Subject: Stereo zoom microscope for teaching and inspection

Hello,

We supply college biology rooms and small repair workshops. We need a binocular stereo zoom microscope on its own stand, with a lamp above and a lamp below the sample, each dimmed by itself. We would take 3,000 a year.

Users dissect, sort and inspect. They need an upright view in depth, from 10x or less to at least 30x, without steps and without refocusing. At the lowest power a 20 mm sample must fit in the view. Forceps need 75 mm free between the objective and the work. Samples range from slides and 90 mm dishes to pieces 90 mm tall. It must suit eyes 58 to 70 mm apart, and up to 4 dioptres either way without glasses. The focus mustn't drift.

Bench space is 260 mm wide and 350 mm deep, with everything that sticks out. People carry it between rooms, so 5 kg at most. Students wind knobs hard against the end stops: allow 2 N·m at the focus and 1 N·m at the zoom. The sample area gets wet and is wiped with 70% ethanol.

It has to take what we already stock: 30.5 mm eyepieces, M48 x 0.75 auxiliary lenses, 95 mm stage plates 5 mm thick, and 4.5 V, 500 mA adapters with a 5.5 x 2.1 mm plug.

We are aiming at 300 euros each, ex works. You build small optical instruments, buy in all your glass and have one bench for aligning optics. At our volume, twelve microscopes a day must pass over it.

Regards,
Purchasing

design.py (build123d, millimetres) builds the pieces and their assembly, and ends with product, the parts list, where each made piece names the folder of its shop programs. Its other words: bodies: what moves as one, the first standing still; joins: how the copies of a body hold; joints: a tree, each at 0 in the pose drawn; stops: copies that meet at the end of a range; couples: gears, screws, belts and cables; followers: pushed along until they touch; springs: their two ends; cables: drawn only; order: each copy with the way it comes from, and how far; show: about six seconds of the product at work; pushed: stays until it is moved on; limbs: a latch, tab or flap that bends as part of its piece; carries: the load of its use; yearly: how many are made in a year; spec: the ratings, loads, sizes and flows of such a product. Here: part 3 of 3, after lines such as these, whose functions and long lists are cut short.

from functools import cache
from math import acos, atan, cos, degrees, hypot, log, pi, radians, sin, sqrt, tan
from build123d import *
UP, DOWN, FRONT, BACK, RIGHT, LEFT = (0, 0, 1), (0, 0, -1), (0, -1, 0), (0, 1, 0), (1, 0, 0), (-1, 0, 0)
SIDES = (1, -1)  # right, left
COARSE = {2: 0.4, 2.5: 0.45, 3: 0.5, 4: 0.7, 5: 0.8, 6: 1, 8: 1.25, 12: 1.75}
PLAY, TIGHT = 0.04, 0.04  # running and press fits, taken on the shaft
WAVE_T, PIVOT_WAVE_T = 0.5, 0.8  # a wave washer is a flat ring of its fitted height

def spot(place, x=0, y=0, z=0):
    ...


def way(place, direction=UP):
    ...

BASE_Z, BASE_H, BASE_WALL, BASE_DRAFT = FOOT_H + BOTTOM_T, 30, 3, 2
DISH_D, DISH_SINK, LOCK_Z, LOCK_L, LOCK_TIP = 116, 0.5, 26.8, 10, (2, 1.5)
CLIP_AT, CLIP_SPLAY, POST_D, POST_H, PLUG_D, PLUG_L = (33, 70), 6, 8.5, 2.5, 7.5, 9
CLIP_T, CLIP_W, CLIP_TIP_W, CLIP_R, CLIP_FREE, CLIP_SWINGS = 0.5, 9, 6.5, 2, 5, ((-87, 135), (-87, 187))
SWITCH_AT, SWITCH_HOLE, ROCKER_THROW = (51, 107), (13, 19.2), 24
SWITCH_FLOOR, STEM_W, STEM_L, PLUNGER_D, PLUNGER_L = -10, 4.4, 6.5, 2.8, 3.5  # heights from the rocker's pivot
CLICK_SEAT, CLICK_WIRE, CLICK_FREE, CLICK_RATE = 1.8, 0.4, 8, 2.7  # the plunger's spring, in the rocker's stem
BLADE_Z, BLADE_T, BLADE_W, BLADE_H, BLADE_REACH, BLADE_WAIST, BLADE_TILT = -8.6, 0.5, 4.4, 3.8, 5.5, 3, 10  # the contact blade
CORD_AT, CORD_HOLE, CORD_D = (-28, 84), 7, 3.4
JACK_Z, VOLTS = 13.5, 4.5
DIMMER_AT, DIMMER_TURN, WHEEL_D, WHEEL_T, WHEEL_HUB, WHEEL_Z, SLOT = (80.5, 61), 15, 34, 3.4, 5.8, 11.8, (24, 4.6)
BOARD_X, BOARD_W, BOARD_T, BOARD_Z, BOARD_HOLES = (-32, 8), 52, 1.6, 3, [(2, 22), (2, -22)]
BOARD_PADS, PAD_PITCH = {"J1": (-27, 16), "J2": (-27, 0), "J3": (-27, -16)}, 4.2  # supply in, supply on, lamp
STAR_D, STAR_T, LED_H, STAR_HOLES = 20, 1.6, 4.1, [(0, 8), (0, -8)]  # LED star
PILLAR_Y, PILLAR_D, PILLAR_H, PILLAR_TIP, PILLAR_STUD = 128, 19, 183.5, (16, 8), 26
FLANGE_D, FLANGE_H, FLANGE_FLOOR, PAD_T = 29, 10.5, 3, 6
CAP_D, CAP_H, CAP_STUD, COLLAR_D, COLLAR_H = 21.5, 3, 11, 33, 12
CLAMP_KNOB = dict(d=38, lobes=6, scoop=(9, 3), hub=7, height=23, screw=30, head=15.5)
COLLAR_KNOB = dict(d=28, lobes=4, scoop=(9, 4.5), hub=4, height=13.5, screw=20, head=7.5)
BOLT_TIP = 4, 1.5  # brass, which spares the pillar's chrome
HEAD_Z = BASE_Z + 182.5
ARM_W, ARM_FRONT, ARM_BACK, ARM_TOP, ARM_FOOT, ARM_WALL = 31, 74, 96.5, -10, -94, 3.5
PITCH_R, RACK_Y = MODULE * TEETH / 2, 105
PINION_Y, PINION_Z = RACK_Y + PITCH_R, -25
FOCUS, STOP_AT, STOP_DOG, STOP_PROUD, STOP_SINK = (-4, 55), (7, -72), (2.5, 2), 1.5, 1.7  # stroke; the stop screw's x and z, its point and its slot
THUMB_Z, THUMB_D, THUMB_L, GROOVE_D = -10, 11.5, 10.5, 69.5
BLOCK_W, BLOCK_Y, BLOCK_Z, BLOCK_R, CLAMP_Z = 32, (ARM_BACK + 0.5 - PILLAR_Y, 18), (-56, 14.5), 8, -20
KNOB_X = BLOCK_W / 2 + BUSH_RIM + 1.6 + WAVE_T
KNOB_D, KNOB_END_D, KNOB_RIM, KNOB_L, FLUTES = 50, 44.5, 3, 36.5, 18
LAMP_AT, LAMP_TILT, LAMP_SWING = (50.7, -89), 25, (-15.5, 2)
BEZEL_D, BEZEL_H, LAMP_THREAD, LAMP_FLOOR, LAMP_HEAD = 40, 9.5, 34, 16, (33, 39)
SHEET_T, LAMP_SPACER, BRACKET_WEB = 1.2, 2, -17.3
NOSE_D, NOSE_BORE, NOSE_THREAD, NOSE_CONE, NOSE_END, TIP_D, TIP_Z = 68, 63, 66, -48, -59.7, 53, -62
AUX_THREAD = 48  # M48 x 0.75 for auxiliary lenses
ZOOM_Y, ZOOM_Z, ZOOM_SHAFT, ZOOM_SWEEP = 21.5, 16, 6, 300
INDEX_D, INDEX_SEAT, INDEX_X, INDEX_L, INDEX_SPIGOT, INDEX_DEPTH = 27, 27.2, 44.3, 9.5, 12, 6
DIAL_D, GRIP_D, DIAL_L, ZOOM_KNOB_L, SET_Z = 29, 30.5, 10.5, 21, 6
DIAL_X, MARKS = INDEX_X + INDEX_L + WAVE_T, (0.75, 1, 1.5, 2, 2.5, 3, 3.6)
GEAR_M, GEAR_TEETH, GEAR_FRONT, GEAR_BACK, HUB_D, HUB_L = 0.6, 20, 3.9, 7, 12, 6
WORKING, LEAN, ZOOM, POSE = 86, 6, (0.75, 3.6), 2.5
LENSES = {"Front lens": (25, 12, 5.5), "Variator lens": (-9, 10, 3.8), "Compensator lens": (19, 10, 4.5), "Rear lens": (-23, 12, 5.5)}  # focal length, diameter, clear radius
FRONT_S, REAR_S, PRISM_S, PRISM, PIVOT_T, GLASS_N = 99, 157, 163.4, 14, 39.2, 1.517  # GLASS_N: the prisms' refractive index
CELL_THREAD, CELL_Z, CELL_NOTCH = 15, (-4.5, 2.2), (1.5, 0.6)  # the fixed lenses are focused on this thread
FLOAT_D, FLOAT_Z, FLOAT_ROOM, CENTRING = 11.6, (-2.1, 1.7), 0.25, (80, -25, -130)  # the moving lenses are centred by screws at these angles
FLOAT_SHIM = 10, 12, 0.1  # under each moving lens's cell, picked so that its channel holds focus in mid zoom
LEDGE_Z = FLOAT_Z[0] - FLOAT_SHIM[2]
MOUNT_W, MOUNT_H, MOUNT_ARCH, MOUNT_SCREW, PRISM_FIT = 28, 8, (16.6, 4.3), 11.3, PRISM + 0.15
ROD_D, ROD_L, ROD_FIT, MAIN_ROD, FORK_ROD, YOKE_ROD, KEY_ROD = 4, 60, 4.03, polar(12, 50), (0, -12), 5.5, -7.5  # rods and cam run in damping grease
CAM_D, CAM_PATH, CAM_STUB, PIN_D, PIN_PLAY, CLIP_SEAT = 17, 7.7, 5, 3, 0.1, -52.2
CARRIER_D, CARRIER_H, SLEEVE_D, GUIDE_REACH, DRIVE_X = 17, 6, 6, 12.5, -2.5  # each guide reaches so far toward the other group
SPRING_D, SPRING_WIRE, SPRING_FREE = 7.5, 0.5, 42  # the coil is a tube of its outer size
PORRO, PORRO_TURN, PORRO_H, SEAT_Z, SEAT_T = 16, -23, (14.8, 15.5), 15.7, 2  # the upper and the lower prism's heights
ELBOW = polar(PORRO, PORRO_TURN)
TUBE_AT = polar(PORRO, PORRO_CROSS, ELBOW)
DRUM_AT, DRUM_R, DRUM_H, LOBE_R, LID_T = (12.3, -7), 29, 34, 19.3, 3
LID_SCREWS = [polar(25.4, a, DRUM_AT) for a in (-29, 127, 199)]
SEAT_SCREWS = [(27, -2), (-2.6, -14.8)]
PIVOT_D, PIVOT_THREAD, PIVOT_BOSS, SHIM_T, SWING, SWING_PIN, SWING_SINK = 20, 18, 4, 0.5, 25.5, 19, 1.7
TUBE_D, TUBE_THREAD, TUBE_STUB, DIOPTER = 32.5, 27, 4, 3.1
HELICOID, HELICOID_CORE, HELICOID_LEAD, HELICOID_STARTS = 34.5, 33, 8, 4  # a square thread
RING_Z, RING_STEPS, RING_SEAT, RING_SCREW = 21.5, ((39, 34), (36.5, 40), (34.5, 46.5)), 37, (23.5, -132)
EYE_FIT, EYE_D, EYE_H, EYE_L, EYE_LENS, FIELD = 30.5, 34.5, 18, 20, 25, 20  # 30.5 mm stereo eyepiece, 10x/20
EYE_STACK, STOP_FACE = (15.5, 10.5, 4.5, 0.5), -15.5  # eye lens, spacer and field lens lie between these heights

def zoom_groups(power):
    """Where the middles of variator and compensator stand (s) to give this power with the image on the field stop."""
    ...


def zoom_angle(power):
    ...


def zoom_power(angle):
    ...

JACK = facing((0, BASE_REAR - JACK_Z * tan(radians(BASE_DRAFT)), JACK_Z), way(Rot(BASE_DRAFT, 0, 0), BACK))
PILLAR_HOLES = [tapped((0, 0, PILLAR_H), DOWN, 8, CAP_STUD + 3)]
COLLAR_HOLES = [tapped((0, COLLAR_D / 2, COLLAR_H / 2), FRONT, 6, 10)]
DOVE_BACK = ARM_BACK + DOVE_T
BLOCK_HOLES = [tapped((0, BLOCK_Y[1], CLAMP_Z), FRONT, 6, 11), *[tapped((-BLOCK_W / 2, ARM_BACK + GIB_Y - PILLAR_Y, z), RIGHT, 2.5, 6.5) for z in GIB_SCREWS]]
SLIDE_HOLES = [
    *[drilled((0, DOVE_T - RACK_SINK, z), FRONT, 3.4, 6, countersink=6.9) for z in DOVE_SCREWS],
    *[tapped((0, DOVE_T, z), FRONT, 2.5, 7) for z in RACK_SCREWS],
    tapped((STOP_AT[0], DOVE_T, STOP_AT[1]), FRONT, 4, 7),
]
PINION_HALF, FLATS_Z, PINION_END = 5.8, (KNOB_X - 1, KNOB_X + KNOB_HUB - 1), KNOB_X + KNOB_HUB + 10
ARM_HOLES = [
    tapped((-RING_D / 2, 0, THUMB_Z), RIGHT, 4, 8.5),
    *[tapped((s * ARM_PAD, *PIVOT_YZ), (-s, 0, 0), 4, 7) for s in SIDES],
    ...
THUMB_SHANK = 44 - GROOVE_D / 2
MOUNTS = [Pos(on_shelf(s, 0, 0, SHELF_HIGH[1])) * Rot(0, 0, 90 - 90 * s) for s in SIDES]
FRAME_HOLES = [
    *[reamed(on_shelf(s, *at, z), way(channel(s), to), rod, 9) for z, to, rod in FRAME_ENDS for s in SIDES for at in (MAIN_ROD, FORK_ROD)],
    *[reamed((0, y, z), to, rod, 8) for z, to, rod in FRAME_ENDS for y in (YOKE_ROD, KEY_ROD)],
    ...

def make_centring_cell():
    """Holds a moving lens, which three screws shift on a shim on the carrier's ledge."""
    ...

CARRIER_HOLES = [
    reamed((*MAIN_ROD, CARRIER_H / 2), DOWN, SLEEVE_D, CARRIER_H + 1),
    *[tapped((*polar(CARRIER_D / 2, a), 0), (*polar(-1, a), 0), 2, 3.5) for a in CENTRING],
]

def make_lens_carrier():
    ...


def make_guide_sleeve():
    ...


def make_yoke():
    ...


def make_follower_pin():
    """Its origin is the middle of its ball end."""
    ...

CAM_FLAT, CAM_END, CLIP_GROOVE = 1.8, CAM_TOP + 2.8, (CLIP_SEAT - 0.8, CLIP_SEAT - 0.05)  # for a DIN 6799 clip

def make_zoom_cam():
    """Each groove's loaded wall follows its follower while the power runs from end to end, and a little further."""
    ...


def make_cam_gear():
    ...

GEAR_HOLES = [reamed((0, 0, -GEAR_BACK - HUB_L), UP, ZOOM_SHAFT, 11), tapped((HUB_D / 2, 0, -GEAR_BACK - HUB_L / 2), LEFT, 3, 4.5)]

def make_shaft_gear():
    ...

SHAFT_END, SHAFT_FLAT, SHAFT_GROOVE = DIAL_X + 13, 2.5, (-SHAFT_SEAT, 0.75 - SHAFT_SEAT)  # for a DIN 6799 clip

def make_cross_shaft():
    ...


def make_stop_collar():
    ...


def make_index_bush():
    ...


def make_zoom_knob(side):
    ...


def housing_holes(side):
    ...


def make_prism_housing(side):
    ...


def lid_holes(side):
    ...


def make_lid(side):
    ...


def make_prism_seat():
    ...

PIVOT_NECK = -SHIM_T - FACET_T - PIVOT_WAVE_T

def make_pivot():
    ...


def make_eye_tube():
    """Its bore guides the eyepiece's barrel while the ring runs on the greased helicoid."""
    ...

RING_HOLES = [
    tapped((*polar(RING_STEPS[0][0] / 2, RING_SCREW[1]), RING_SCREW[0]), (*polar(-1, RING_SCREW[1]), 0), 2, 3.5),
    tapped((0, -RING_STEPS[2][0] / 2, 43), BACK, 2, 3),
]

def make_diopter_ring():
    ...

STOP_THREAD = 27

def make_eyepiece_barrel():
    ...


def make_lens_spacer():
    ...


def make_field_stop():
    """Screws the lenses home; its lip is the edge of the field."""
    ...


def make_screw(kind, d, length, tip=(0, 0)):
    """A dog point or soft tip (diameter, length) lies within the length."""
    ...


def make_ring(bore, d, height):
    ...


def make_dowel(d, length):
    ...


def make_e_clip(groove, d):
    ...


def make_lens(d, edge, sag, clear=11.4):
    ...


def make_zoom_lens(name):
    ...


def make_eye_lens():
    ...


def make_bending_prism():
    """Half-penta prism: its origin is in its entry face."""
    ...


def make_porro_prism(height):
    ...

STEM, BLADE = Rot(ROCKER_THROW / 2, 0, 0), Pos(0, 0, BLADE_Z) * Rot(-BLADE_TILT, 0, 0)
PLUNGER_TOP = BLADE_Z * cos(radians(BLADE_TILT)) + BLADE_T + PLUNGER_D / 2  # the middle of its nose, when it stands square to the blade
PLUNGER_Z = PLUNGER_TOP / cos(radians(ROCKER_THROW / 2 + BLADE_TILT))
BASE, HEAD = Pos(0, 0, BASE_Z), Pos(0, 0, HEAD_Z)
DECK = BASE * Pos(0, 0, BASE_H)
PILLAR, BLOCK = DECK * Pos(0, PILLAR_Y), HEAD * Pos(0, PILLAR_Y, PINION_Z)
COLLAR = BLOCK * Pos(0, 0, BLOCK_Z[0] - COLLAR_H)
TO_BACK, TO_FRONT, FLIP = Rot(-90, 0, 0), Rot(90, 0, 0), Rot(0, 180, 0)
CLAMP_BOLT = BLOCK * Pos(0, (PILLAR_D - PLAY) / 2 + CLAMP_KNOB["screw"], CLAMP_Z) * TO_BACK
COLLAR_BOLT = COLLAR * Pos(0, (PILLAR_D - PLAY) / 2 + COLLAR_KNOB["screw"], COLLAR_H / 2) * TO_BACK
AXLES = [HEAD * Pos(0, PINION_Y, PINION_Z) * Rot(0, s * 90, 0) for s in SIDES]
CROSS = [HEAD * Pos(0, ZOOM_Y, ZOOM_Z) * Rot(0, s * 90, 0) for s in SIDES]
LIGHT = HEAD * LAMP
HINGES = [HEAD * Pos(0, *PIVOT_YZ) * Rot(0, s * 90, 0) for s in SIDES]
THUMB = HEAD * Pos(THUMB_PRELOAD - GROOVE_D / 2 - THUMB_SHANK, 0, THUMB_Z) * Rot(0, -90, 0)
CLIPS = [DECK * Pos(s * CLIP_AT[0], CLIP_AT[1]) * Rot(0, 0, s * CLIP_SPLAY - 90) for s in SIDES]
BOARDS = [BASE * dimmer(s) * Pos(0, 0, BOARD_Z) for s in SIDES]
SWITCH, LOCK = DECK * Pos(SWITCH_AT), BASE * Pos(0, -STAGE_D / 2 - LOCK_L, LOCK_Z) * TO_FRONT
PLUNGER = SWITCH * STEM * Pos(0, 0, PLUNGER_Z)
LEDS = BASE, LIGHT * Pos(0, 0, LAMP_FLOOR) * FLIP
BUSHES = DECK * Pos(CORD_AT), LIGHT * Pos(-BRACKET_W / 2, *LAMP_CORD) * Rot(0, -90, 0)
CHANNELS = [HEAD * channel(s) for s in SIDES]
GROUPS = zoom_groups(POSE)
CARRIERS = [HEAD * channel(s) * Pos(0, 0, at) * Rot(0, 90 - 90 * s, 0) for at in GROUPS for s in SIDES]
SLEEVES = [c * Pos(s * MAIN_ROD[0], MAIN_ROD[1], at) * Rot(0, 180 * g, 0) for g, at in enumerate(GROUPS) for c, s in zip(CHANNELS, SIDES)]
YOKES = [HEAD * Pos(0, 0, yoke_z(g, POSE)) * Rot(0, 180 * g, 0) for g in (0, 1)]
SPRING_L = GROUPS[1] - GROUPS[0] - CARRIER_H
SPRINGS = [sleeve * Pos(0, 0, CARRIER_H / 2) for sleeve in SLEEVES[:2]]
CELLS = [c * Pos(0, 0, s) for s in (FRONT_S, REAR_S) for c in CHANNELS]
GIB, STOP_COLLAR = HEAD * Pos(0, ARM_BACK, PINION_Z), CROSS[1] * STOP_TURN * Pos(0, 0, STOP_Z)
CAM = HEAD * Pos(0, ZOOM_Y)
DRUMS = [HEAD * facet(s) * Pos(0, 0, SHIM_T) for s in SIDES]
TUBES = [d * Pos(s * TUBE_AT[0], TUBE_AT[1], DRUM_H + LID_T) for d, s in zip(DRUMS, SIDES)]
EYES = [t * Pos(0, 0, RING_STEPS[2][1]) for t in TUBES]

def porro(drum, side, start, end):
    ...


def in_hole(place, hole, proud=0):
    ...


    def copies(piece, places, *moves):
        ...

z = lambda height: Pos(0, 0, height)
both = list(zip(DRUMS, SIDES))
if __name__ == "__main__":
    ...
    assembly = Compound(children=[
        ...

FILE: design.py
        *copies(make_screw("cap", 2.5, 12), [HEAD * mount * Pos(s * MOUNT_SCREW, 0, MOUNT_H) for mount in MOUNTS for s in SIDES]),  # Mount screw
        *copies(make_bending_prism(), CHANNELS, z(PRISM_S)),  # Bending prism
        *copies(make_lens_carrier(), CARRIERS),  # Lens carrier
        *copies(make_guide_sleeve(), SLEEVES),  # Guide sleeve
        *copies(make_ring(*FLOAT_SHIM), CARRIERS, z(LEDGE_Z)),  # Lens shim
        *copies(make_centring_cell(), CARRIERS),  # Centring cell
        *copies(make_screw("set", 2, 3), [in_hole(c, h, 3 - (CARRIER_D - FLOAT_D) / 2) for c in CARRIERS for h in CARRIER_HOLES[1:]]),  # Centring screw
        *copies(make_zoom_lens("Variator lens"), CARRIERS[:2]),  # Variator lens
        *copies(make_zoom_lens("Compensator lens"), CARRIERS[2:]),  # Compensator lens
        *copies(make_ring(SPRING_D - 2 * SPRING_WIRE, SPRING_D, SPRING_L), SPRINGS),  # Zoom spring
        *copies(make_yoke(), YOKES),  # Yoke
        *copies(make_follower_pin(), YOKES, Pos(0, ZOOM_Y - CAM_PATH) * TO_BACK),  # Follower pin
        CAM * make_zoom_cam(),  # Zoom cam-1
        CAM * z(CLIP_GROOVE[0] + 0.02) * Rot(0, 0, -90) * make_e_clip(4, 9),  # Cam clip-1
        CAM * z(ZOOM_Z) * make_cam_gear(),  # Cam gear-1
        CROSS[1] * make_cross_shaft(),  # Cross shaft-1
        CROSS[1] * make_shaft_gear(),  # Shaft gear-1
        in_hole(CROSS[1], GEAR_HOLES[1], 3 - (HUB_D - ZOOM_SHAFT + PLAY) / 2) * make_screw("set", 3, 3),  # Gear screw-1
        STOP_COLLAR * make_stop_collar(),  # Stop collar-1
        STOP_COLLAR * Pos(0, SHAFT_FLAT + 5) * TO_BACK * make_screw("cap", 3, 5),  # Zoom stop screw-1
        CROSS[1] * z(SHAFT_GROOVE[0] + 0.02) * Rot(0, 0, 180) * make_e_clip(5, 11),  # Shaft clip-1
        *copies(make_index_bush(), CROSS, z(INDEX_X)),  # Index bush
        *copies(make_ring(6.4, 12, WAVE_T), CROSS, z(INDEX_X + INDEX_L)),  # Zoom wave washer
        CROSS[0] * z(DIAL_X) * make_zoom_knob(1),  # Right zoom knob-1
        CROSS[1] * z(DIAL_X) * make_zoom_knob(-1),  # Left zoom knob-1
        *copies(make_screw("set", 3, 10), CROSS, Pos(0, SHAFT_FLAT + 10, DIAL_X + SET_Z) * TO_BACK),  # Knob set screw
        DRUMS[0] * make_prism_housing(1),  # Right prism housing-1
        DRUMS[1] * make_prism_housing(-1),  # Left prism housing-1
        *copies(make_pivot(), DRUMS),  # Pivot
        *copies(make_ring(PIVOT_D + 0.2, 32, SHIM_T), DRUMS, z(-SHIM_T)),  # Thrust shim
        *copies(make_ring(PIVOT_D + 0.2, 27, PIVOT_WAVE_T), DRUMS, z(PIVOT_NECK)),  # Pivot wave washer
        *copies(make_dowel(3, 6), DRUMS, Pos(0, -SWING_PIN, SWING_SINK - 6.2)),  # Swing pin
        *copies(make_prism_seat(), [d * z(SEAT_Z + SEAT_T / 2) * Rot(0, 90 - 90 * s, 0) for d, s in both]),  # Prism seat
        *copies(make_screw("pan", 2.5, 6), [d * Pos(s * x, y, SEAT_Z + SEAT_T) for d, s in both for x, y in SEAT_SCREWS]),  # Seat screw
        *copies(make_porro_prism(PORRO_H[0]), [porro(d, s, (0, 0), ELBOW) for d, s in both]),  # Upper Porro prism
        *copies(make_porro_prism(PORRO_H[1]), [porro(d, s, ELBOW, TUBE_AT) * FLIP for d, s in both]),  # Lower Porro prism
        DRUMS[0] * z(DRUM_H) * make_lid(1),  # Right lid-1
        DRUMS[1] * z(DRUM_H) * make_lid(-1),  # Left lid-1
        *copies(make_screw("pan", 2.5, 8), [d * Pos(s * x, y, DRUM_H + LID_T) for d, s in both for x, y in LID_SCREWS]),  # Lid screw
        *copies(make_eye_tube(), TUBES),  # Eye tube
        *copies(make_diopter_ring(), TUBES),  # Diopter ring
        *copies(make_screw("set", 2, 3), [in_hole(t, RING_HOLES[0], -0.1) for t in TUBES]),  # Diopter stop screw
        *copies(make_screw("set", 2, 2), [in_hole(t, RING_HOLES[1], -PLAY / 2) for t in TUBES]),  # Eyepiece screw
        *copies(make_eyepiece_barrel(), EYES),  # Eyepiece barrel
        *copies(make_eye_lens(), EYES, z(sum(EYE_STACK[:2]) / 2)),  # Eye lens
        *copies(make_lens_spacer(), EYES),  # Lens spacer
        *copies(make_lens(EYE_LENS, EYE_STACK[2] - EYE_STACK[3], 1.5), EYES, z(sum(EYE_STACK[2:]) / 2)),  # Field lens
        *copies(make_field_stop(), EYES),  # Field stop
    ])


def each(*names):
    """Copy names: "Foot 4" is Foot-1 to Foot-4, "Foot" is Foot-1."""
    found = []
    for name in names:
        piece, _, count = name.rpartition(" ")
        found += [f"{piece}-{k + 1}" for k in range(int(count))] if count.isdigit() else [name if "-" in name else name + "-1"]
    return found


def put(names, direction=UP, travel=40, **more):
    names = [names] if isinstance(names, str) else names
    return {"put": names if names[0][0] == "@" else each(*names), **(more if "path" in more else {"from": direction, "travel": travel, **more})}


def group(name, steps, direction=UP, travel=40, **more):
    return [{"group": name, "steps": [{"put": each(steps[0])}, *steps[1:]]}, put("@" + name, direction, travel, **more)]


def joint(name, kind, on, moves, place, limits, axis=UP, **more):
    return {"name": name, "type": kind, "on": on, "moves": moves, "at": spot(place), "axis": way(place, axis), **({"range": limits} if limits else {}), **more}


def lock(name, on, moves, place, d, length):
    """A clamping screw, which can be turned right out of its thread."""
    return joint(name, "screw", on, moves, place, [0, 360 * length / COARSE[d]], pitch=COARSE[d], comes_out=True)


def act(name, moves, grip, at, by, curve, hold="Base-1"):
    return {"act": name, "joint": moves, "from": curve[0][0], "to": curve[-1][0], "grip": each(grip)[0], "at": at, "hold": hold, "by": by, "curve": curve, "source": "worked"}


def made(material, finish, **more):
    return {"material": material, "finish": finish, **more}


def thread(male, d, pitch, start, end):
    return {"male": male, "d": d, "pitch": pitch, "from": [0, 0, start], "to": [0, 0, end]}


def thread_in(hole):
    return {"male": False, "d": hole["tap"], "pitch": hole["pitch"], "from": hole["at"], "to": tuple(Vector(hole["at"]) + Vector(hole["along"]) * hole["tap_depth"])}


def pad(board, connector, pin):
    x, y = BOARD_PADS[connector]
    return ["frame", spot(BOARDS[board], x, y + PAD_PITCH * (1.5 - pin), BOARD_T), UP]


def wire(*through, pin=1):
    return {"d": 1.2, "finish": ("red", "black")[pin - 1] + " plastic", "through": list(through)}


def coiled_cord(turns=17, radius=4.2):
    spine = Edge.make_spline([(-27, 86, 45), (-32, 92, 58), (-36, 88, 74), (-37, 75, 95), (-31, 66, 118)])
    points = []
    for k in range(4 * turns + 1):
        ahead = spine % (k / 4 / turns)
        out = (Vector(RIGHT) - ahead * ahead.X).normalized().rotate(Axis((0, 0, 0), ahead), 90 * k)
        points.append(["frame" if k < 2 * turns else "lamp", tuple(spine @ (k / 4 / turns) + out * radius), tuple((ahead.cross(out) + ahead * 0.18).normalized())])
    return [["frame", spot(BUSHES[0], z=-8), UP], ["frame", spot(BUSHES[0], z=3), UP], *points, ["lamp", spot(BUSHES[1], z=4), RIGHT], ["lamp", spot(BUSHES[1], z=-4), RIGHT]]


CAST, ALU, BRASS, STEEL, SHEET = "aluminium A380", "aluminium 6061-T6", "brass C360", "free-cutting steel 11SMnPb30", "steel DC01"
WHITE, BLACK, PLASTIC, GLASS = "#ececea paint", "#161616 paint", "black plastic", {"finish": "clear", "material": "glass"}
MADE = {
    **dict.fromkeys(["Base", "Holder arm", "Body", "Right lid", "Left lid"], made(CAST, WHITE)),
    **dict.fromkeys(["Cover", "Right prism housing", "Left prism housing"], made(CAST, WHITE, inside=BLACK)),
    **dict.fromkeys(["Lamp housing", "Lamp bezel", "Objective cover", "Nose ring", "Lens cell", "Centring cell", "Index bush", "Right zoom knob", "Left zoom knob", "Eye tube", "Diopter ring", "Eyepiece barrel", "Lens spacer", "Field stop"], made(ALU, "black anodised")),
    **dict.fromkeys(["Pillar flange", "Pillar cap", "Safety collar"], made(ALU, "aluminium")),
    **dict.fromkeys(["Pinion bush", "Dovetail slide", "Rack", "Zoom cam", "Guide sleeve", "Stop collar"], made(BRASS, "brass")),
    **dict.fromkeys(["Clip post", "Thumb screw"], made(BRASS, "nickel")),
    **dict.fromkeys(["Dimmer wheel", "Collar knob", "Clamp knob", "Focus knob"], made("ABS", PLASTIC)),
    **dict.fromkeys(["Cross shaft", "Follower pin"], made("stainless steel 303", "stainless steel")),
    **dict.fromkeys(["Yoke", "Shaft gear"], made("zinc", "zinc")),
    "Lens carrier": made("zinc", BLACK), "Pivot": made(BRASS, BLACK), "Prism mount": made("aluminium 6063-T6", "black anodised"),
    "Pinion shaft": made("steel C45", "blackened steel"), "Gib": made("phosphor bronze", "bronze"),
    **dict.fromkeys(["Lower lamp board", "Upper lamp board"], made("FR4", "green plastic")),
    "Focus block": made("aluminium 6063-T6", WHITE), "Zoom frame": made(CAST, BLACK), "Bottom plate": made(SHEET, BLACK), "Lamp bracket": made(SHEET, WHITE), "Pillar": made(STEEL, "chrome"),
    "Stage plate": made("soda-lime glass", "#a9d0c8 plastic"),  # frosted glass, which lets the lower lamp through
    "Stage clip": made("stainless spring steel 301", "stainless steel", flexible=True),
    "Knob cap": made("ABS", "#e4e4e4 plastic"), "Cam gear": made("PA6", "white plastic"),
    "Prism seat": made("aluminium 5052-H32", "black anodised"), "Zoom spring": made("stainless steel 304", "stainless steel"),
}
STANDARD = {
    "Foot screw": "ISO7045 M3x10", "Clip screw": "ISO4762 M5x6", "Board screw": "ISO7045 M3x8", "LED screw": "ISO7045 M2x4", "Power socket": "JACK 5.5x2.1", "Socket nut": "ISO4035 M8x1",
    "Pillar washer": "ISO7089 M12", "Pillar nut": "ISO4032 M12",
    "Friction washer": "NYLON M8", "Knob washer": "ISO7089 M6", "Friction nut": "ISO7040 M6",
    "Slide screw": "ISO10642 M3x10", "Rack screw": "ISO10642 M2.5x8", "Gib screw": "ISO4026 M2.5x5",
    "Lamp pivot screw": "ISO7045 M4x8", "Lamp screw": "ISO7045 M2.5x6", "Cover screw": "ISO7045 M3x10", "Frame screw": "ISO7045 M2.5x6",
    "Guide rod": "ISO2338 4x60", "Cam clip": "DIN6799 4", "Shaft clip": "DIN6799 5", "Gear screw": "ISO4026 M3x3", "Zoom stop screw": "ISO4762 M3x5", "Knob set screw": "ISO4026 M3x10",
    "Nose lock screw": "ISO4026 M2.5x2.5", "Mount screw": "ISO4762 M2.5x12", "Centring screw": "ISO4026 M2x3",
    "Swing pin": "ISO2338 3x6", "Seat screw": "ISO7045 M2.5x6", "Lid screw": "ISO7045 M2.5x8", "Diopter stop screw": "ISO4026 M2x3", "Eyepiece screw": "ISO4026 M2x2",
}

SWITCH_PARTS = {
    **dict.fromkeys(["Switch body", "Switch rocker"], made("PA6", PLASTIC)),
    "Switch plunger": made("acetal (POM)", "white plastic"), "Switch spring": made("spring steel", "steel"), "Switch blade": made("brass C260", "brass"),
}
UNITS = {
    "Foot": ("screw-on rubber foot 19 x 5 with steel washer", made("rubber", "black rubber")),
    "Front foot": ("self-adhesive rubber foot 19 x 5", made("rubber", "black rubber")),
    "Plate screw": ("slotted cheese head screw M4x10, nylon-tipped", made("stainless steel 304", "stainless steel", threads=[thread(True, 4, COARSE[4], 0, LOCK_TIP[1] - LOCK_L)])),
    **{f"{name} bolt": (f"hexagon head screw M6x{knob['screw']}, brass-tipped", made("bolt steel 23MnB4", "zinc steel", threads=[thread(True, 6, COARSE[6], 0, BOLT_TIP[1] - knob["screw"])]))
       for name, knob in (("Collar", COLLAR_KNOB), ("Clamp", CLAMP_KNOB))},
    "Focus stop screw": ("dog point set screw ISO 4028 M4x8, 45H", made("alloy steel 42CrMo4", "blackened steel", threads=[thread(True, 4, COARSE[4], 0, STOP_DOG[1] - 8)])),
    **{name: (f"snap-in rocker switch 21 x 15, 250 V 3 A, operating force 4 N (coil spring {CLICK_RATE} N/mm, free length {CLICK_FREE} mm)", how) for name, how in SWITCH_PARTS.items()},
    **dict.fromkeys(["Potentiometer", "Potentiometer shaft"], ("rotary potentiometer 9 mm, 1 kOhm, 280 degrees", made("PA6", PLASTIC))),
    "Lower LED": ("white LED 3.1 V 0.35 W on a 20 mm star", made(ALU, "white plastic", grams=2)),
    "Upper LED": ("white LED 3.2 V 1 W on a 20 mm star", made(ALU, "white plastic", grams=2)),
    "Base cord bush": ("snap-in strain relief bush, 7 mm hole, 3 mm panel", made("PA6", PLASTIC)),
    "Lamp cord bush": ("snap-in strain relief bush, 7 mm hole, 1.2 mm panel", made("PA6", PLASTIC)),
    "Lamp lens": ("LED collimator lens 24 mm, 30 degrees", made("acrylic", "clear")),
    "Lamp spacer": (f"nylon washer 4.3 x 9 x {LAMP_SPACER}", made("PA6", "white plastic")),
    "Lens shim": ("shim ring {} x {} x {}, from a set to 0.7 thick in steps of 0.05".format(*FLOAT_SHIM), made("stainless steel 304", "stainless steel")),
    "Thrust shim": ("acetal shim washer 20.2 x 32 x 0.5", made("acetal (POM)", PLASTIC)),
    **{f"{name} wave washer": (f"wave spring {size}, free height {free} mm, {newtons} N at {fitted} mm", made("spring steel", "steel"))
       for name, size, free, newtons, fitted in (("Focus", "8.4 x 16", 1.3, 50, WAVE_T), ("Lamp", "4.3 x 9", 0.8, 80, WAVE_T), ("Zoom", "6.4 x 12", 0.8, 45, WAVE_T), ("Pivot", "20.2 x 27", 1.8, 80, PIVOT_WAVE_T))},
    **{name: (f"achromatic lens {d} mm, f = {focal} mm", GLASS) for name, (focal, d, _) in LENSES.items()},
    "Eye lens": ("coated achromatic lens 25 mm, f = 40 mm", made("glass", "#3a2d78 plastic")),  # clear glass, whose coating shines violet
    "Field lens": ("lens 25 mm, f = 50 mm", GLASS),
    "Bending prism": ("half-penta prism 14 mm, 45 degrees", GLASS),
    **{f"{name} Porro prism": (f"Porro prism {PORRO} mm, {height} high", GLASS) for name, height in zip(("Upper", "Lower"), PORRO_H)},
}
THREADS = {
    "Pillar": [thread_in(PILLAR_HOLES[0]), thread(True, 12, COARSE[12], FLANGE_FLOOR - PILLAR_STUD, FLANGE_FLOOR - 4)], "Pillar cap": [thread(True, 8, COARSE[8], -CAP_STUD, -2)],
    "Pinion shaft": [thread(True, 6, COARSE[6], s * PINION_END, s * (FLATS_Z[1] + 1.5)) for s in SIDES],
    "Holder arm": [thread_in(ARM_HOLES[0])], "Thumb screw": [thread(True, 4, COARSE[4], -THUMB_SHANK, -1.2)],
    "Lamp housing": [thread(True, LAMP_THREAD, 1, 3.5, BEZEL_H - 1.5)], "Lamp bezel": [thread(False, LAMP_THREAD, 1, BEZEL_H, 3.5)],
    "Body": [thread(True, NOSE_THREAD, 1, -6, -1.5)], "Nose ring": [thread(True, AUX_THREAD, 0.75, NOSE_END - TIP_Z + 4, NOSE_END - TIP_Z + 1.2)],
    "Objective cover": [thread(False, NOSE_THREAD, 1, 0, -6.5), thread(False, AUX_THREAD, 0.75, NOSE_END, -55.5)],
    "Pivot": [thread(True, PIVOT_THREAD, 0.5, PIVOT_BOSS - 0.2, 1)],
    "Lens cell": [thread(True, CELL_THREAD, 0.5, *CELL_Z[::-1])], "Zoom frame": [thread_in(hole) for hole in FRAME_HOLES if hole.get("tap") == CELL_THREAD],
    "Focus block": [thread_in(BLOCK_HOLES[0])], "Safety collar": [thread_in(COLLAR_HOLES[0])], "Dovetail slide": [thread_in(SLIDE_HOLES[-1])],
    **{f"{hand} prism housing": [thread_in(housing_holes(s)[-1])] for hand, s in zip(("Right", "Left"), SIDES)},
    **{f"{hand} lid": [thread_in(lid_holes(s)[-1])] for hand, s in zip(("Right", "Left"), SIDES)},
    "Eye tube": [thread(True, TUBE_THREAD, 0.75, -TUBE_STUB, -1.2)],
    "Eyepiece barrel": [thread(False, STOP_THREAD, 0.5, -EYE_L, -9.5)], "Field stop": [thread(True, STOP_THREAD, 0.5, -10.5, STOP_FACE)],
}

HANDS = list(enumerate(("right", "left")))
TURN = pi * PITCH_R / 180  # lift for a degree of the focus knobs
SWEEP = [zoom_angle(power) for power in ZOOM]
STROKES = [zoom_groups(zoom_power(SWEEP[0] + a)) for a in range(0, ZOOM_SWEEP + 1, 10)]
TRAVELS = [[f(at[g] for at in STROKES) - GROUPS[g] + play for f, play in ((min, -PIN_PLAY), (max, PIN_PLAY))] for g in (0, 1)]
LIFT = PILLAR_H - (HEAD_Z + PINION_Z + BLOCK_Z[1] - BASE_Z - BASE_H)
DROP = spot(COLLAR)[2] - spot(PILLAR, z=FLANGE_H)[2]
DIOPTER_TURN = 360 * DIOPTER / HELICOID_LEAD

dimmers = [step for k, name in enumerate(("Lower lamp board", "Upper lamp board")) for step in group(
    name, [name, put([f"Potentiometer-{k + 1}", f"Potentiometer shaft-{k + 1}"]), put(f"Dimmer wheel-{k + 1}")], path=[way(BOARDS[k], (-5.5, 0, 0)), (0, 0, -40)])]
clips = [step for k, hand in HANDS for step in group(f"{hand} clip", [f"Clip post-{k + 1}", put(f"Stage clip-{k + 1}"), put(f"Clip screw-{k + 1}")])]
lamp = group("lamp", [
    "Lamp housing", put("Upper LED", way(LIGHT, DOWN)), put(["LED screw-3", "LED screw-4"], way(LIGHT, DOWN)), put("Lamp lens", way(LIGHT, DOWN)), put("Lamp bezel", way(LIGHT, DOWN)),
    put("Lamp bracket", way(LIGHT, FRONT), 70), put("Lamp screw", way(LIGHT, FRONT)), put("Lamp cord bush", LEFT)], path=[(0, -4, -10), (0, -60, -60)])
focus = [
    "Holder arm", put("Dovetail slide", BACK), put("Slide screw 2", BACK), put("Rack", BACK), put("Rack screw 2", BACK),
    put("Focus block", UP, 100), put("Gib", UP, 100), put("Gib screw 4", LEFT), put("Focus stop screw", FRONT, 40), put("Pinion bush-2", LEFT), put("Pinion shaft", RIGHT, 80), put("Pinion bush-1", RIGHT),
    put("Lamp spacer-1", RIGHT), put("Lamp spacer-2", LEFT), *lamp,
    *[put(f"{name}-{k + 1}", way(AXLES[k])) for name in ("Lamp wave washer", "Lamp pivot screw", "Friction washer", "Focus wave washer", "Focus knob", "Knob washer", "Friction nut", "Knob cap") for k in (0, 1)],
    *group("clamp knob", ["Clamp bolt", put("Clamp knob", BACK)], BACK)]
cells = [step for k in range(4) for step in group(f"cell {k + 1}", [f"Lens cell-{k + 1}", put(f"{('Front', 'Rear')[k // 2]} lens-{k % 2 + 1}", way(CELLS[k]))], way(CELLS[k], (DOWN, UP)[k // 2]))]
CENTRING_SCREWS = [[f"Centring screw-{3 * k + j + 1}" for j in range(3)] for k in range(4)]
MOVING_LENSES = [f"{name} lens-{n}" for name in ("Variator", "Compensator") for n in (1, 2)]


def carrier_steps(k):
    return [f"Lens carrier-{k + 1}", put(f"Guide sleeve-{k + 1}", way(SLEEVES[k])), *[put(name, way(CARRIERS[k])) for name in (f"Lens shim-{k + 1}", f"Centring cell-{k + 1}", MOVING_LENSES[k])],
            *[put(screw, way(in_hole(CARRIERS[k], hole)), 10) for screw, hole in zip(CENTRING_SCREWS[k], CARRIER_HOLES[1:])]]


zoom = [
    "Zoom frame", put("Zoom cam", UP, 80), put("Cam clip", BACK),
    *[step for k in (1, 2) for step in group(f"yoke {k}", [f"Yoke-{k}", put(f"Follower pin-{k}", BACK)], path=[(0, -3, 0), (60, 0, 0)])], put(["Guide rod-5", "Guide rod-6"], UP, 70),
    *[step for k, hand in HANDS for step in group(f"{hand} carriers", [
        *carrier_steps(k), put(f"Zoom spring-{k + 1}", way(CHANNELS[k])), *group(f"{hand} compensator", carrier_steps(k + 2), way(CHANNELS[k]))], (SIDES[k], 0, 0), 60)],
    *[put([f"Guide rod-{k + 1}", f"Guide rod-{k + 3}"], way(CHANNELS[k]), 70) for k in (0, 1)], *cells,
    put("Prism mount 2"), put("Mount screw 4"), *[put(f"Bending prism-{k + 1}", way(CHANNELS[k])) for k in (0, 1)], put("Cam gear")]


def eye_steps(k, hand):
    out, n, Hand = way(DRUMS[k]), k + 1, hand.capitalize()
    back = way(DRUMS[k], DOWN)
    return [
        put(f"Swing pin-{n}", out), put(f"Thrust shim-{n}", out), put(f"{Hand} prism housing", out, 60), put(f"Pivot wave washer-{n}", back, 70), put(f"Pivot-{n}", back, 70),
        *group(f"{hand} prisms", [f"Prism seat-{n}", put(f"Upper Porro prism-{n}", out), put(f"Lower Porro prism-{n}", back)], out),
        put([f"Seat screw-{2 * n - j}" for j in (0, 1)], out), put(f"{Hand} lid", out), put([f"Lid screw-{3 * n - j}" for j in range(3)], out),
        *group(f"{hand} tube", [f"Eye tube-{n}", put(f"Diopter ring-{n}", out, 16, lead=HELICOID_LEAD, at=spot(TUBES[k])), put(f"Diopter stop screw-{n}", way(in_hole(TUBES[k], RING_HOLES[0])), 10),
               *group(f"{hand} eyepiece", [f"Eyepiece barrel-{n}", *[put(f"{name}-{n}", back, 50) for name in ("Eye lens", "Lens spacer", "Field lens", "Field stop")]], out),
               put(f"Eyepiece screw-{n}", way(TUBES[k], FRONT), 10)], out)]


head = [
    "Body", put("Index bush-1", RIGHT), put("Index bush-2", LEFT), *group("zoom", zoom, UP, 100), put("Frame screw 3"), put("Shaft gear"), put("Stop collar"), put("Cross shaft", RIGHT, 150),
    put("Shaft clip"), put("Zoom stop screw", path=[way(STOP_COLLAR, (0, 6, 0)), (0, 0, 40)]), put("Gear screw"),
    *[step for k, hand in HANDS for step in (put(f"Zoom wave washer-{k + 1}", way(CROSS[k])), put(f"{hand.capitalize()} zoom knob", way(CROSS[k])), put(f"Knob set screw-{k + 1}", BACK))],
    *group("cover", ["Cover", *eye_steps(*HANDS[0]), *eye_steps(*HANDS[1])], UP, 60), put("Cover screw 4", DOWN), put("Objective cover", DOWN, 70),
    put("Nose lock screw-1", BACK), put("Nose lock screw-2", FRONT), put("Nose ring", DOWN)]

product = {
    "name": "Binocular stereo zoom microscope",
    "yearly": 3000,
    "pieces": {
        **{name: {"folder": name.lower().replace(" ", "_"), **how, "threads": THREADS.get(name, [])} for name, how in MADE.items()},
        **{name: {"bought": standard, **({"finish": "stainless steel"} if standard.startswith(("ISO7045", "ISO4762", "ISO4026")) else {})} for name, standard in STANDARD.items()},
        **{name: {"bought": unit, **how} for name, (unit, how) in UNITS.items()},
    },
    "bodies": {
        "frame": each("Base"),
        "plate": each("Stage plate"), "plate screw": each("Plate screw"),
        "rocker": each("Switch rocker", "Switch spring"), "plunger": each("Switch plunger"), "blade": each("Switch blade"),
        **{f"{hand} wheel": [f"Dimmer wheel-{k + 1}", f"Potentiometer shaft-{k + 1}"] for k, hand in HANDS},
        **{f"{hand} clip": [f"{name}-{k + 1}" for name in ("Clip post", "Stage clip", "Clip screw")] for k, hand in HANDS},
        "collar": each("Safety collar"), "collar knob": each("Collar knob", "Collar bolt"),
        "block": each("Focus block", "Gib", "Gib screw 4", "Pinion bush 2"), "clamp knob": each("Clamp knob", "Clamp bolt"),
        "pinion": each("Pinion shaft", "Friction washer 2", "Focus wave washer 2", "Focus knob 2", "Knob washer 2", "Friction nut 2", "Knob cap 2"),
        "arm": each("Holder arm", "Dovetail slide", "Slide screw 2", "Rack", "Rack screw 2", "Focus stop screw", "Lamp spacer 2", "Lamp wave washer 2", "Lamp pivot screw 2"),
        "thumb screw": each("Thumb screw"),
        "lamp": each("Lamp bracket", "Lamp housing", "Lamp screw", "Lamp lens", "Lamp bezel", "Upper LED", "LED screw-3", "LED screw-4", "Lamp cord bush"),
        "head": each("Body", "Cover", "Cover screw 4", "Objective cover", "Nose lock screw 2", "Nose ring", "Zoom frame", "Frame screw 3", "Guide rod 6", "Lens cell 4", "Front lens 2", "Rear lens 2",
                     "Prism mount 2", "Mount screw 4", "Bending prism 2", "Index bush 2", "Swing pin 2", "Zoom spring 2"),  # the springs ride between the carriers
        "shaft": each("Cross shaft", "Shaft gear", "Gear screw", "Stop collar", "Zoom stop screw", "Shaft clip", "Zoom wave washer 2", "Right zoom knob", "Left zoom knob", "Knob set screw 2"),
        "cam": each("Zoom cam", "Cam clip", "Cam gear"),
        **{f"yoke {k}": [f"Yoke-{k}", f"Follower pin-{k}"] for k in (1, 2)},
        **{f"carrier {k + 1}": [*[f"{name}-{k + 1}" for name in ("Lens carrier", "Guide sleeve", "Lens shim", "Centring cell")], *CENTRING_SCREWS[k], MOVING_LENSES[k]] for k in range(4)},
        **{f"{hand} housing": [f"{hand.capitalize()} prism housing-1", f"{hand.capitalize()} lid-1", *[f"{name}-{k + 1}" for name in ("Pivot", "Thrust shim", "Pivot wave washer", "Prism seat", "Upper Porro prism", "Lower Porro prism", "Eye tube")],
                               *[f"{name}-{count * k + j + 1}" for name, count in (("Seat screw", 2), ("Lid screw", 3)) for j in range(count)]] for k, hand in HANDS},
        **{f"{hand} eyepiece": [f"{name}-{k + 1}" for name in ("Diopter ring", "Diopter stop screw", "Eyepiece screw", "Eyepiece barrel", "Eye lens", "Lens spacer", "Field lens", "Field stop")] for k, hand in HANDS},
    },
    "joins": [
        ["Switch body-1", "Base-1", "snap"], ["Base cord bush-1", "Base-1", "snap"], ["Lamp cord bush-1", "Lamp bracket-1", "snap"],
        ["Potentiometer-1", "Lower lamp board-1", "solder"], ["Potentiometer-2", "Upper lamp board-1", "solder"],
        ["Clamp knob-1", "Clamp bolt-1", "overmould"], ["Collar knob-1", "Collar bolt-1", "overmould"],
        ["Cam gear-1", "Zoom cam-1", "glue"], ["Lamp lens-2", "Lower LED-1", "glue"], ["Knob cap-1", "Focus knob-1", "press"], ["Knob cap-2", "Focus knob-2", "press"],
        *[[f"Guide rod-{k + 1}", "Zoom frame-1", "press"] for k in range(6)],
        *[pair for k in range(4) for pair in ([f"Guide sleeve-{k + 1}", f"Lens carrier-{k + 1}", "glue"], [MOVING_LENSES[k], f"Centring cell-{k + 1}", "glue"])],
        *[pair for n in (1, 2) for pair in (
            [f"Front foot-{n}", "Bottom plate-1", "glue"], [f"Dimmer wheel-{n}", f"Potentiometer shaft-{n}", "glue"], [f"Pinion bush-{n}", "Focus block-1", "press"],
            [f"Index bush-{n}", "Body-1", "press"], [f"Swing pin-{n}", "Cover-1", "press"], [f"Follower pin-{n}", f"Yoke-{n}", "glue"],
            [f"Front lens-{n}", f"Lens cell-{n}", "glue"], [f"Rear lens-{n}", f"Lens cell-{n + 2}", "glue"], [f"Bending prism-{n}", f"Prism mount-{n}", "glue"],
            [f"Upper Porro prism-{n}", f"Prism seat-{n}", "glue"], [f"Lower Porro prism-{n}", f"Upper Porro prism-{n}", "glue"])],
        # lacquer, on what is set on the crosshair target
        *[pair for n in range(1, 5) for pair in ([f"Lens cell-{n}", "Zoom frame-1", "glue"], [f"Centring cell-{n}", f"Lens shim-{n}", "glue"], [f"Lens shim-{n}", f"Lens carrier-{n}", "glue"])],
        # thread locker, on screws that aren't tightened home or that a turning piece drags at
        ["Focus stop screw-1", "Dovetail slide-1", "glue"], *[[screw, "Focus block-1", "glue"] for screw in each("Gib screw 4")],
        *[pair for n, hand in ((1, "Right"), (2, "Left")) for pair in (
            [f"Lamp pivot screw-{n}", "Holder arm-1", "glue"], [f"Diopter stop screw-{n}", f"Diopter ring-{n}", "glue"],
            [f"Pivot-{n}", f"{hand} prism housing-1", "glue"], [f"Eye tube-{n}", f"{hand} lid-1", "glue"])],
    ],
    "joints": [
        joint("power", "hinge", "frame", "rocker", SWITCH, [0, ROCKER_THROW], LEFT, holds_by=["Switch plunger-1", "Switch blade-1"]),
        joint("blade", "hinge", "frame", "blade", SWITCH * BLADE, [0, 2 * BLADE_TILT], RIGHT),
        joint("plunger", "slide", "rocker", "plunger", PLUNGER, [0, PLUNGER_TOP - PLUNGER_Z]),
        lock("plate lock", "frame", "plate screw", LOCK, 4, LOCK_L),
        joint("plate", "slide", "frame", "plate", DECK, [0, 10], comes_out=True, after={"plate lock": 360, "right clip": 60, "left clip": 60}),
        lock("collar lock", "collar", "collar knob", COLLAR_BOLT, 6, 8),
        # Slackened, collar and block also swivel on the pillar as far as the cord allows, and the collar follows the block up
        joint("collar", "slide", "frame", "collar", COLLAR, [-DROP, 0], after={"collar lock": 360}, holds_by=["Collar bolt-1", "Pillar-1"]),
        lock("clamp", "block", "clamp knob", CLAMP_BOLT, 6, 9),
        joint("height", "slide", "frame", "block", BLOCK, [-DROP, LIFT], after={"clamp": 360, "collar lock": 360, "collar": -DROP}, holds_by=["Clamp bolt-1", "Pillar-1"]),
        joint("focus", "hinge", "block", "pinion", AXLES[1], [end / TURN for end in FOCUS], holds_by=["Friction washer-1", "Pinion bush-1"]),
        joint("lift", "slide", "block", "arm", HEAD * Pos(0, DOVE_BACK, PINION_Z), list(FOCUS)),
        joint("aim", "hinge", "arm", "lamp", HINGES[0], list(LAMP_SWING), holds_by=["Lamp wave washer-1", "Lamp bracket-1"]),
        lock("head lock", "arm", "thumb screw", THUMB, 4, 8.5),
        joint("head", "hinge", "arm", "head", HEAD, None, after={"head lock": 360}, holds_by=["Thumb screw-1", "Objective cover-1"]),  # two turns of the screw also let the head lift out
        joint("zoom", "hinge", "head", "shaft", CROSS[0], SWEEP, holds_by=["Zoom wave washer-1", "Index bush-1"]),
        joint("cam", "hinge", "head", "cam", CAM, SWEEP),
        *[joint(f"yoke {g + 1}", "slide", "head", f"yoke {g + 1}", Pos(spot(YOKES[g], 0, YOKE_ROD)), TRAVELS[g]) for g in (0, 1)],
        *[joint(f"carrier {k + 1}", "slide", "head", f"carrier {k + 1}", CHANNELS[k % 2] * Pos(SIDES[k % 2] * MAIN_ROD[0], MAIN_ROD[1], GROUPS[k // 2]), TRAVELS[k // 2]) for k in range(4)],
        *[entry for k, hand in HANDS for entry in (
            joint(f"{hand} dimmer", "hinge", "frame", f"{hand} wheel", BOARDS[k], [-140, 140], holds_by=[f"Potentiometer shaft-{k + 1}", f"Potentiometer-{k + 1}"]),
            joint(f"{hand} clip", "hinge", "frame", f"{hand} clip", CLIPS[k], CLIP_SWINGS[k], (0, 0, SIDES[k]), lifts_off=True),
            joint(f"{hand} spacing", "hinge", "head", f"{hand} housing", DRUMS[k], [0, SWING], (0, 0, -SIDES[k]), holds_by=[f"Pivot wave washer-{k + 1}", "Cover-1"]),
            joint(f"{hand} diopter", "screw", f"{hand} housing", f"{hand} eyepiece", TUBES[k], [-DIOPTER_TURN, DIOPTER_TURN], pitch=HELICOID_LEAD))],
    ],
    "stops": [
        *[{"joint": "power", "at": end, "between": ["Switch rocker-1", "Switch body-1"]} for end in (0, ROCKER_THROW)],
        *[{"joint": "lift", "at": end, "between": ["Focus stop screw-1", "Focus block-1"]} for end in FOCUS],
        *[{"joint": "zoom", "at": end, "between": ["Zoom stop screw-1", "Body-1"]} for end in SWEEP],
        {"joint": "height", "at": -DROP, "between": ["Focus block-1", "Safety collar-1"]}, {"joint": "height", "at": LIFT, "between": ["Focus block-1", "Pillar cap-1"]},
        {"joint": "collar", "at": -DROP, "between": ["Safety collar-1", "Pillar flange-1"]},
        *[stop for k, hand in HANDS for stop in (
            *[{"joint": f"{hand} spacing", "at": end, "between": [f"Swing pin-{k + 1}", f"{hand.capitalize()} prism housing-1"]} for end in (0, SWING)],
            {"joint": f"{hand} diopter", "at": -DIOPTER_TURN, "between": [f"Diopter ring-{k + 1}", f"Eye tube-{k + 1}"]},
            {"joint": f"{hand} diopter", "at": DIOPTER_TURN, "between": [f"Diopter stop screw-{k + 1}", f"Eye tube-{k + 1}"]})],
    ],
    "couples": [
        {"follows": "lift", "drive": "focus", "ratio": TURN, "between": ["Rack-1", "Pinion shaft-1"]},
        {"follows": "cam", "drive": "zoom", "ratio": 1, "between": ["Cam gear-1", "Shaft gear-1"]},
    ],
    "followers": [
        {"joint": "blade", "between": ["Switch blade-1", "Switch rocker-1"], "pushed": True},
        {"joint": "plunger", "between": ["Switch plunger-1", "Switch blade-1"], "toward": -1},
        *[{"joint": f"yoke {g}", "between": [f"Follower pin-{g}", "Zoom cam-1"], "pushed": True} for g in (1, 2)],
        *[{"joint": f"carrier {k + 1}", "between": [f"Lens carrier-{k + 1}", f"Yoke-{k // 2 + 1}"], "pushed": True} for k in range(4)],
    ],
    "springs": [
        *[{"copy": f"Zoom spring-{k + 1}", "from": [f"carrier {k + 1}", spot(SPRINGS[k])], "to": [f"carrier {k + 3}", spot(SPRINGS[k], z=SPRING_L)]} for k in (0, 1)],
        {"copy": "Switch spring-1", "from": ["plunger", spot(PLUNGER, z=PLUNGER_L)], "to": ["rocker", spot(SWITCH * STEM, z=CLICK_SEAT)]},
    ],
    "limbs": [{"name": f"{hand} clip lift", "of": f"Stage clip-{k + 1}", "box": [[6, -6, -4], [75, 6, 4]], "at": spot(CLIPS[k], 6, 0, POST_H), "axis": way(CLIPS[k], FRONT), "range": [0, 3]} for k, hand in HANDS],
    "cables": [
        wire(["frame", spot(BASE * JACK, 1.5, 0, -13), FRONT], ["frame", spot(BASE, 25, 140, 8), RIGHT], ["frame", spot(SWITCH, 0, 3.5, -17), UP]),
        wire(["frame", spot(SWITCH, 0, -3.5, -17), DOWN], ["frame", spot(BASE, 51, 85, 11), FRONT], [*pad(0, "J1", 1)[:2], DOWN]),
        wire(["frame", spot(BASE * JACK, -1.5, 0, -13), FRONT], ["frame", spot(BASE, 25, 135, 5), RIGHT], ["frame", spot(BASE, 44, 85, 11), FRONT], [*pad(0, "J1", 2)[:2], DOWN], pin=2),
        *[lead for pin in (1, 2) for lead in (
            wire(pad(0, "J2", pin), ["frame", spot(BASE, 0, 58 - 3 * pin, 10), LEFT], [*pad(1, "J1", pin)[:2], DOWN], pin=pin),
            wire(pad(0, "J3", pin), ["frame", spot(BASE, 28, 18 - 3 * pin, 8), LEFT], ["frame", spot(BASE, 6.5, 12 - 8 * pin, STAR_T), DOWN], pin=pin),
            wire(pad(1, "J3", pin), ["frame", spot(BUSHES[0], 1.5 - pin, 0, -8), UP], pin=pin),
            wire(["lamp", spot(BUSHES[1], z=-4), RIGHT], ["lamp", spot(LIGHT, -8.8, 2.1 - 1.5 * pin, 22), way(LIGHT, DOWN)], ["lamp", spot(LEDS[1], 7.5, 9 - 6 * pin, STAR_T), way(LIGHT, DOWN)], pin=pin))],
        {"d": CORD_D, "finish": "black plastic", "through": coiled_cord()},
    ],
    "order": [
        {"put": ["Base-1"]}, put(list(SWITCH_PARTS)), put("Socket nut", path=[way(JACK, (0, 0, -1)), (0, 0, -30)]), put("Power socket", way(JACK)), put("Base cord bush"),
        put("Pillar flange"), put("Pillar"), put("Pillar washer", DOWN), put("Pillar nut", DOWN), *dimmers, put("Board screw 4", DOWN),
        *group("bottom", ["Bottom plate", put("Lower LED"), put("LED screw 2"), put("Lamp lens-2")], DOWN), put("Foot 4", DOWN), put("Foot screw 4", DOWN), put("Front foot 2", DOWN),
        put("Stage plate"), put("Plate screw", FRONT), *clips,
        *group("collar", ["Safety collar", *group("collar knob", ["Collar bolt", put("Collar knob", BACK)], BACK)], UP, 140),
        *group("focus", focus, UP, 150), put("Pillar cap"), *group("head", head, UP, 90), put("Thumb screw", LEFT),
    ],
    "show": [
        {"move": {"power": ROCKER_THROW}, "seconds": 0.4}, {"light": True, "seconds": 0.4},
        {"move": {"right spacing": SWING / 2, "left spacing": SWING / 2, "left dimmer": 90}, "seconds": 1},
        {"move": {"focus": 260}, "seconds": 1.3}, {"move": {"focus": 0}, "seconds": 1.3},
        {"move": {"zoom": SWEEP[0]}, "seconds": 1.2}, {"move": {"zoom": SWEEP[1], "left diopter": 100}, "seconds": 1.2},
    ],
    "carries": [{"on": ["Stage plate-1"], "newtons": 20}],
    "spec": {
        "size": [230, 310, 315], "grams": 4560, "volts": VOLTS, "watts": 1.9, "wetted": ["Stage plate-1", "Stage clip-1", "Stage clip-2"], "meets": ["water", "ethanol"], "range_c": [5, 40],
        "mates": [["Objective cover-1", "M48x0.75"]],
        "work": [{"drive": "focus", "by": "hand", "out": "lift", "travel": FOCUS[1] - FOCUS[0], "newtons": 20}],
        "loads": [{"joint": "focus", "newton_metres": 2}, {"joint": "zoom", "newton_metres": 1}],  # a hand's full torque against the end stops
        "acts": [
            act("key press", "power", "Switch rocker", spot(SWITCH, 0, 5, 5.3), ["Switch spring-1", ["Switch plunger-1", "Switch blade-1"]], [[0, 4.3], [9, 3.1], [15, -0.3], [23, -1.3], [ROCKER_THROW, 4]]),
            act("dim a lamp", "left dimmer", "Dimmer wheel-2", spot(BOARDS[1], WHEEL_D / 2, 0, WHEEL_Z - BOARD_Z + WHEEL_T / 2), ["grease"], [[-140, 10], [-135, 7], [135, 7], [140, 30]]),
            act("lift a stage clip", "right clip lift", "Stage clip", spot(CLIPS[0], 25, 0, POST_H + 1), [["Stage clip-1", "Stage plate-1"]], [[0, 3.8], [3, 6.2]]),
            act("loosen the block", "clamp", "Clamp knob", spot(CLAMP_BOLT, CLAMP_KNOB["d"] / 2), [["Clamp bolt-1", "Pillar-1"]], [[0, 1000], [25, 300], [45, 10], [360, 10]], hold="Focus block-1"),
            act("set the height", "height", "Holder arm", spot(HEAD, ARM_W / 2, 55, -12), [["Focus block-1", "Pillar-1"]], [[0, 36], [2, 33], [LIFT, 33]]),
            act("loosen the head", "head lock", "Thumb screw", spot(THUMB, THUMB_D / 2, 0, THUMB_L / 2), [["Thumb screw-1", "Objective cover-1"]], [[0, 200], [25, 60], [45, 5], [360, 5]]),
            act("aim the lamp", "aim", "Lamp bezel", spot(LIGHT, BEZEL_D / 2, 0, BEZEL_H / 2), [[f"Lamp wave washer-{n}", "Lamp bracket-1"] for n in (1, 2)], [[0, 4], [-1, 3], [LAMP_SWING[0], 3.5]]),
            act("set the eye spacing", "right spacing", "Right prism housing", spot(DRUMS[0], DRUM_AT[0] + DRUM_R, DRUM_AT[1], DRUM_H / 2), [["Pivot wave washer-1", "Cover-1"]], [[0, 8], [2, 6], [SWING, 6]]),
            act("focus", "focus", "Focus knob", spot(AXLES[0], 0, KNOB_D / 2 - 1, 12 + KNOB_X), [[f"Friction washer-{n}", f"Pinion bush-{n}"] for n in (1, 2)] + ["grease"], [[0, 280], [5, 250], [FOCUS[1] / TURN, 300]]),
            act("set a diopter ring", "left diopter", "Diopter ring-2", spot(TUBES[1], -RING_STEPS[0][0] / 2, 0, RING_Z + 6), ["grease"], [[0, 40], [10, 30], [DIOPTER_TURN, 30]], hold="Left prism housing-1"),
            act("zoom", "zoom", "Right zoom knob", spot(CROSS[0], GRIP_D / 2, 0, DIAL_X + 15), [[f"Zoom wave washer-{n}", f"Index bush-{n}"] for n in (1, 2)] + each("Zoom spring 2"), [[SWEEP[0], 90], [SWEEP[0] + 5, 75], [0, 80], [SWEEP[1], 85]]),
        ],
    },
}
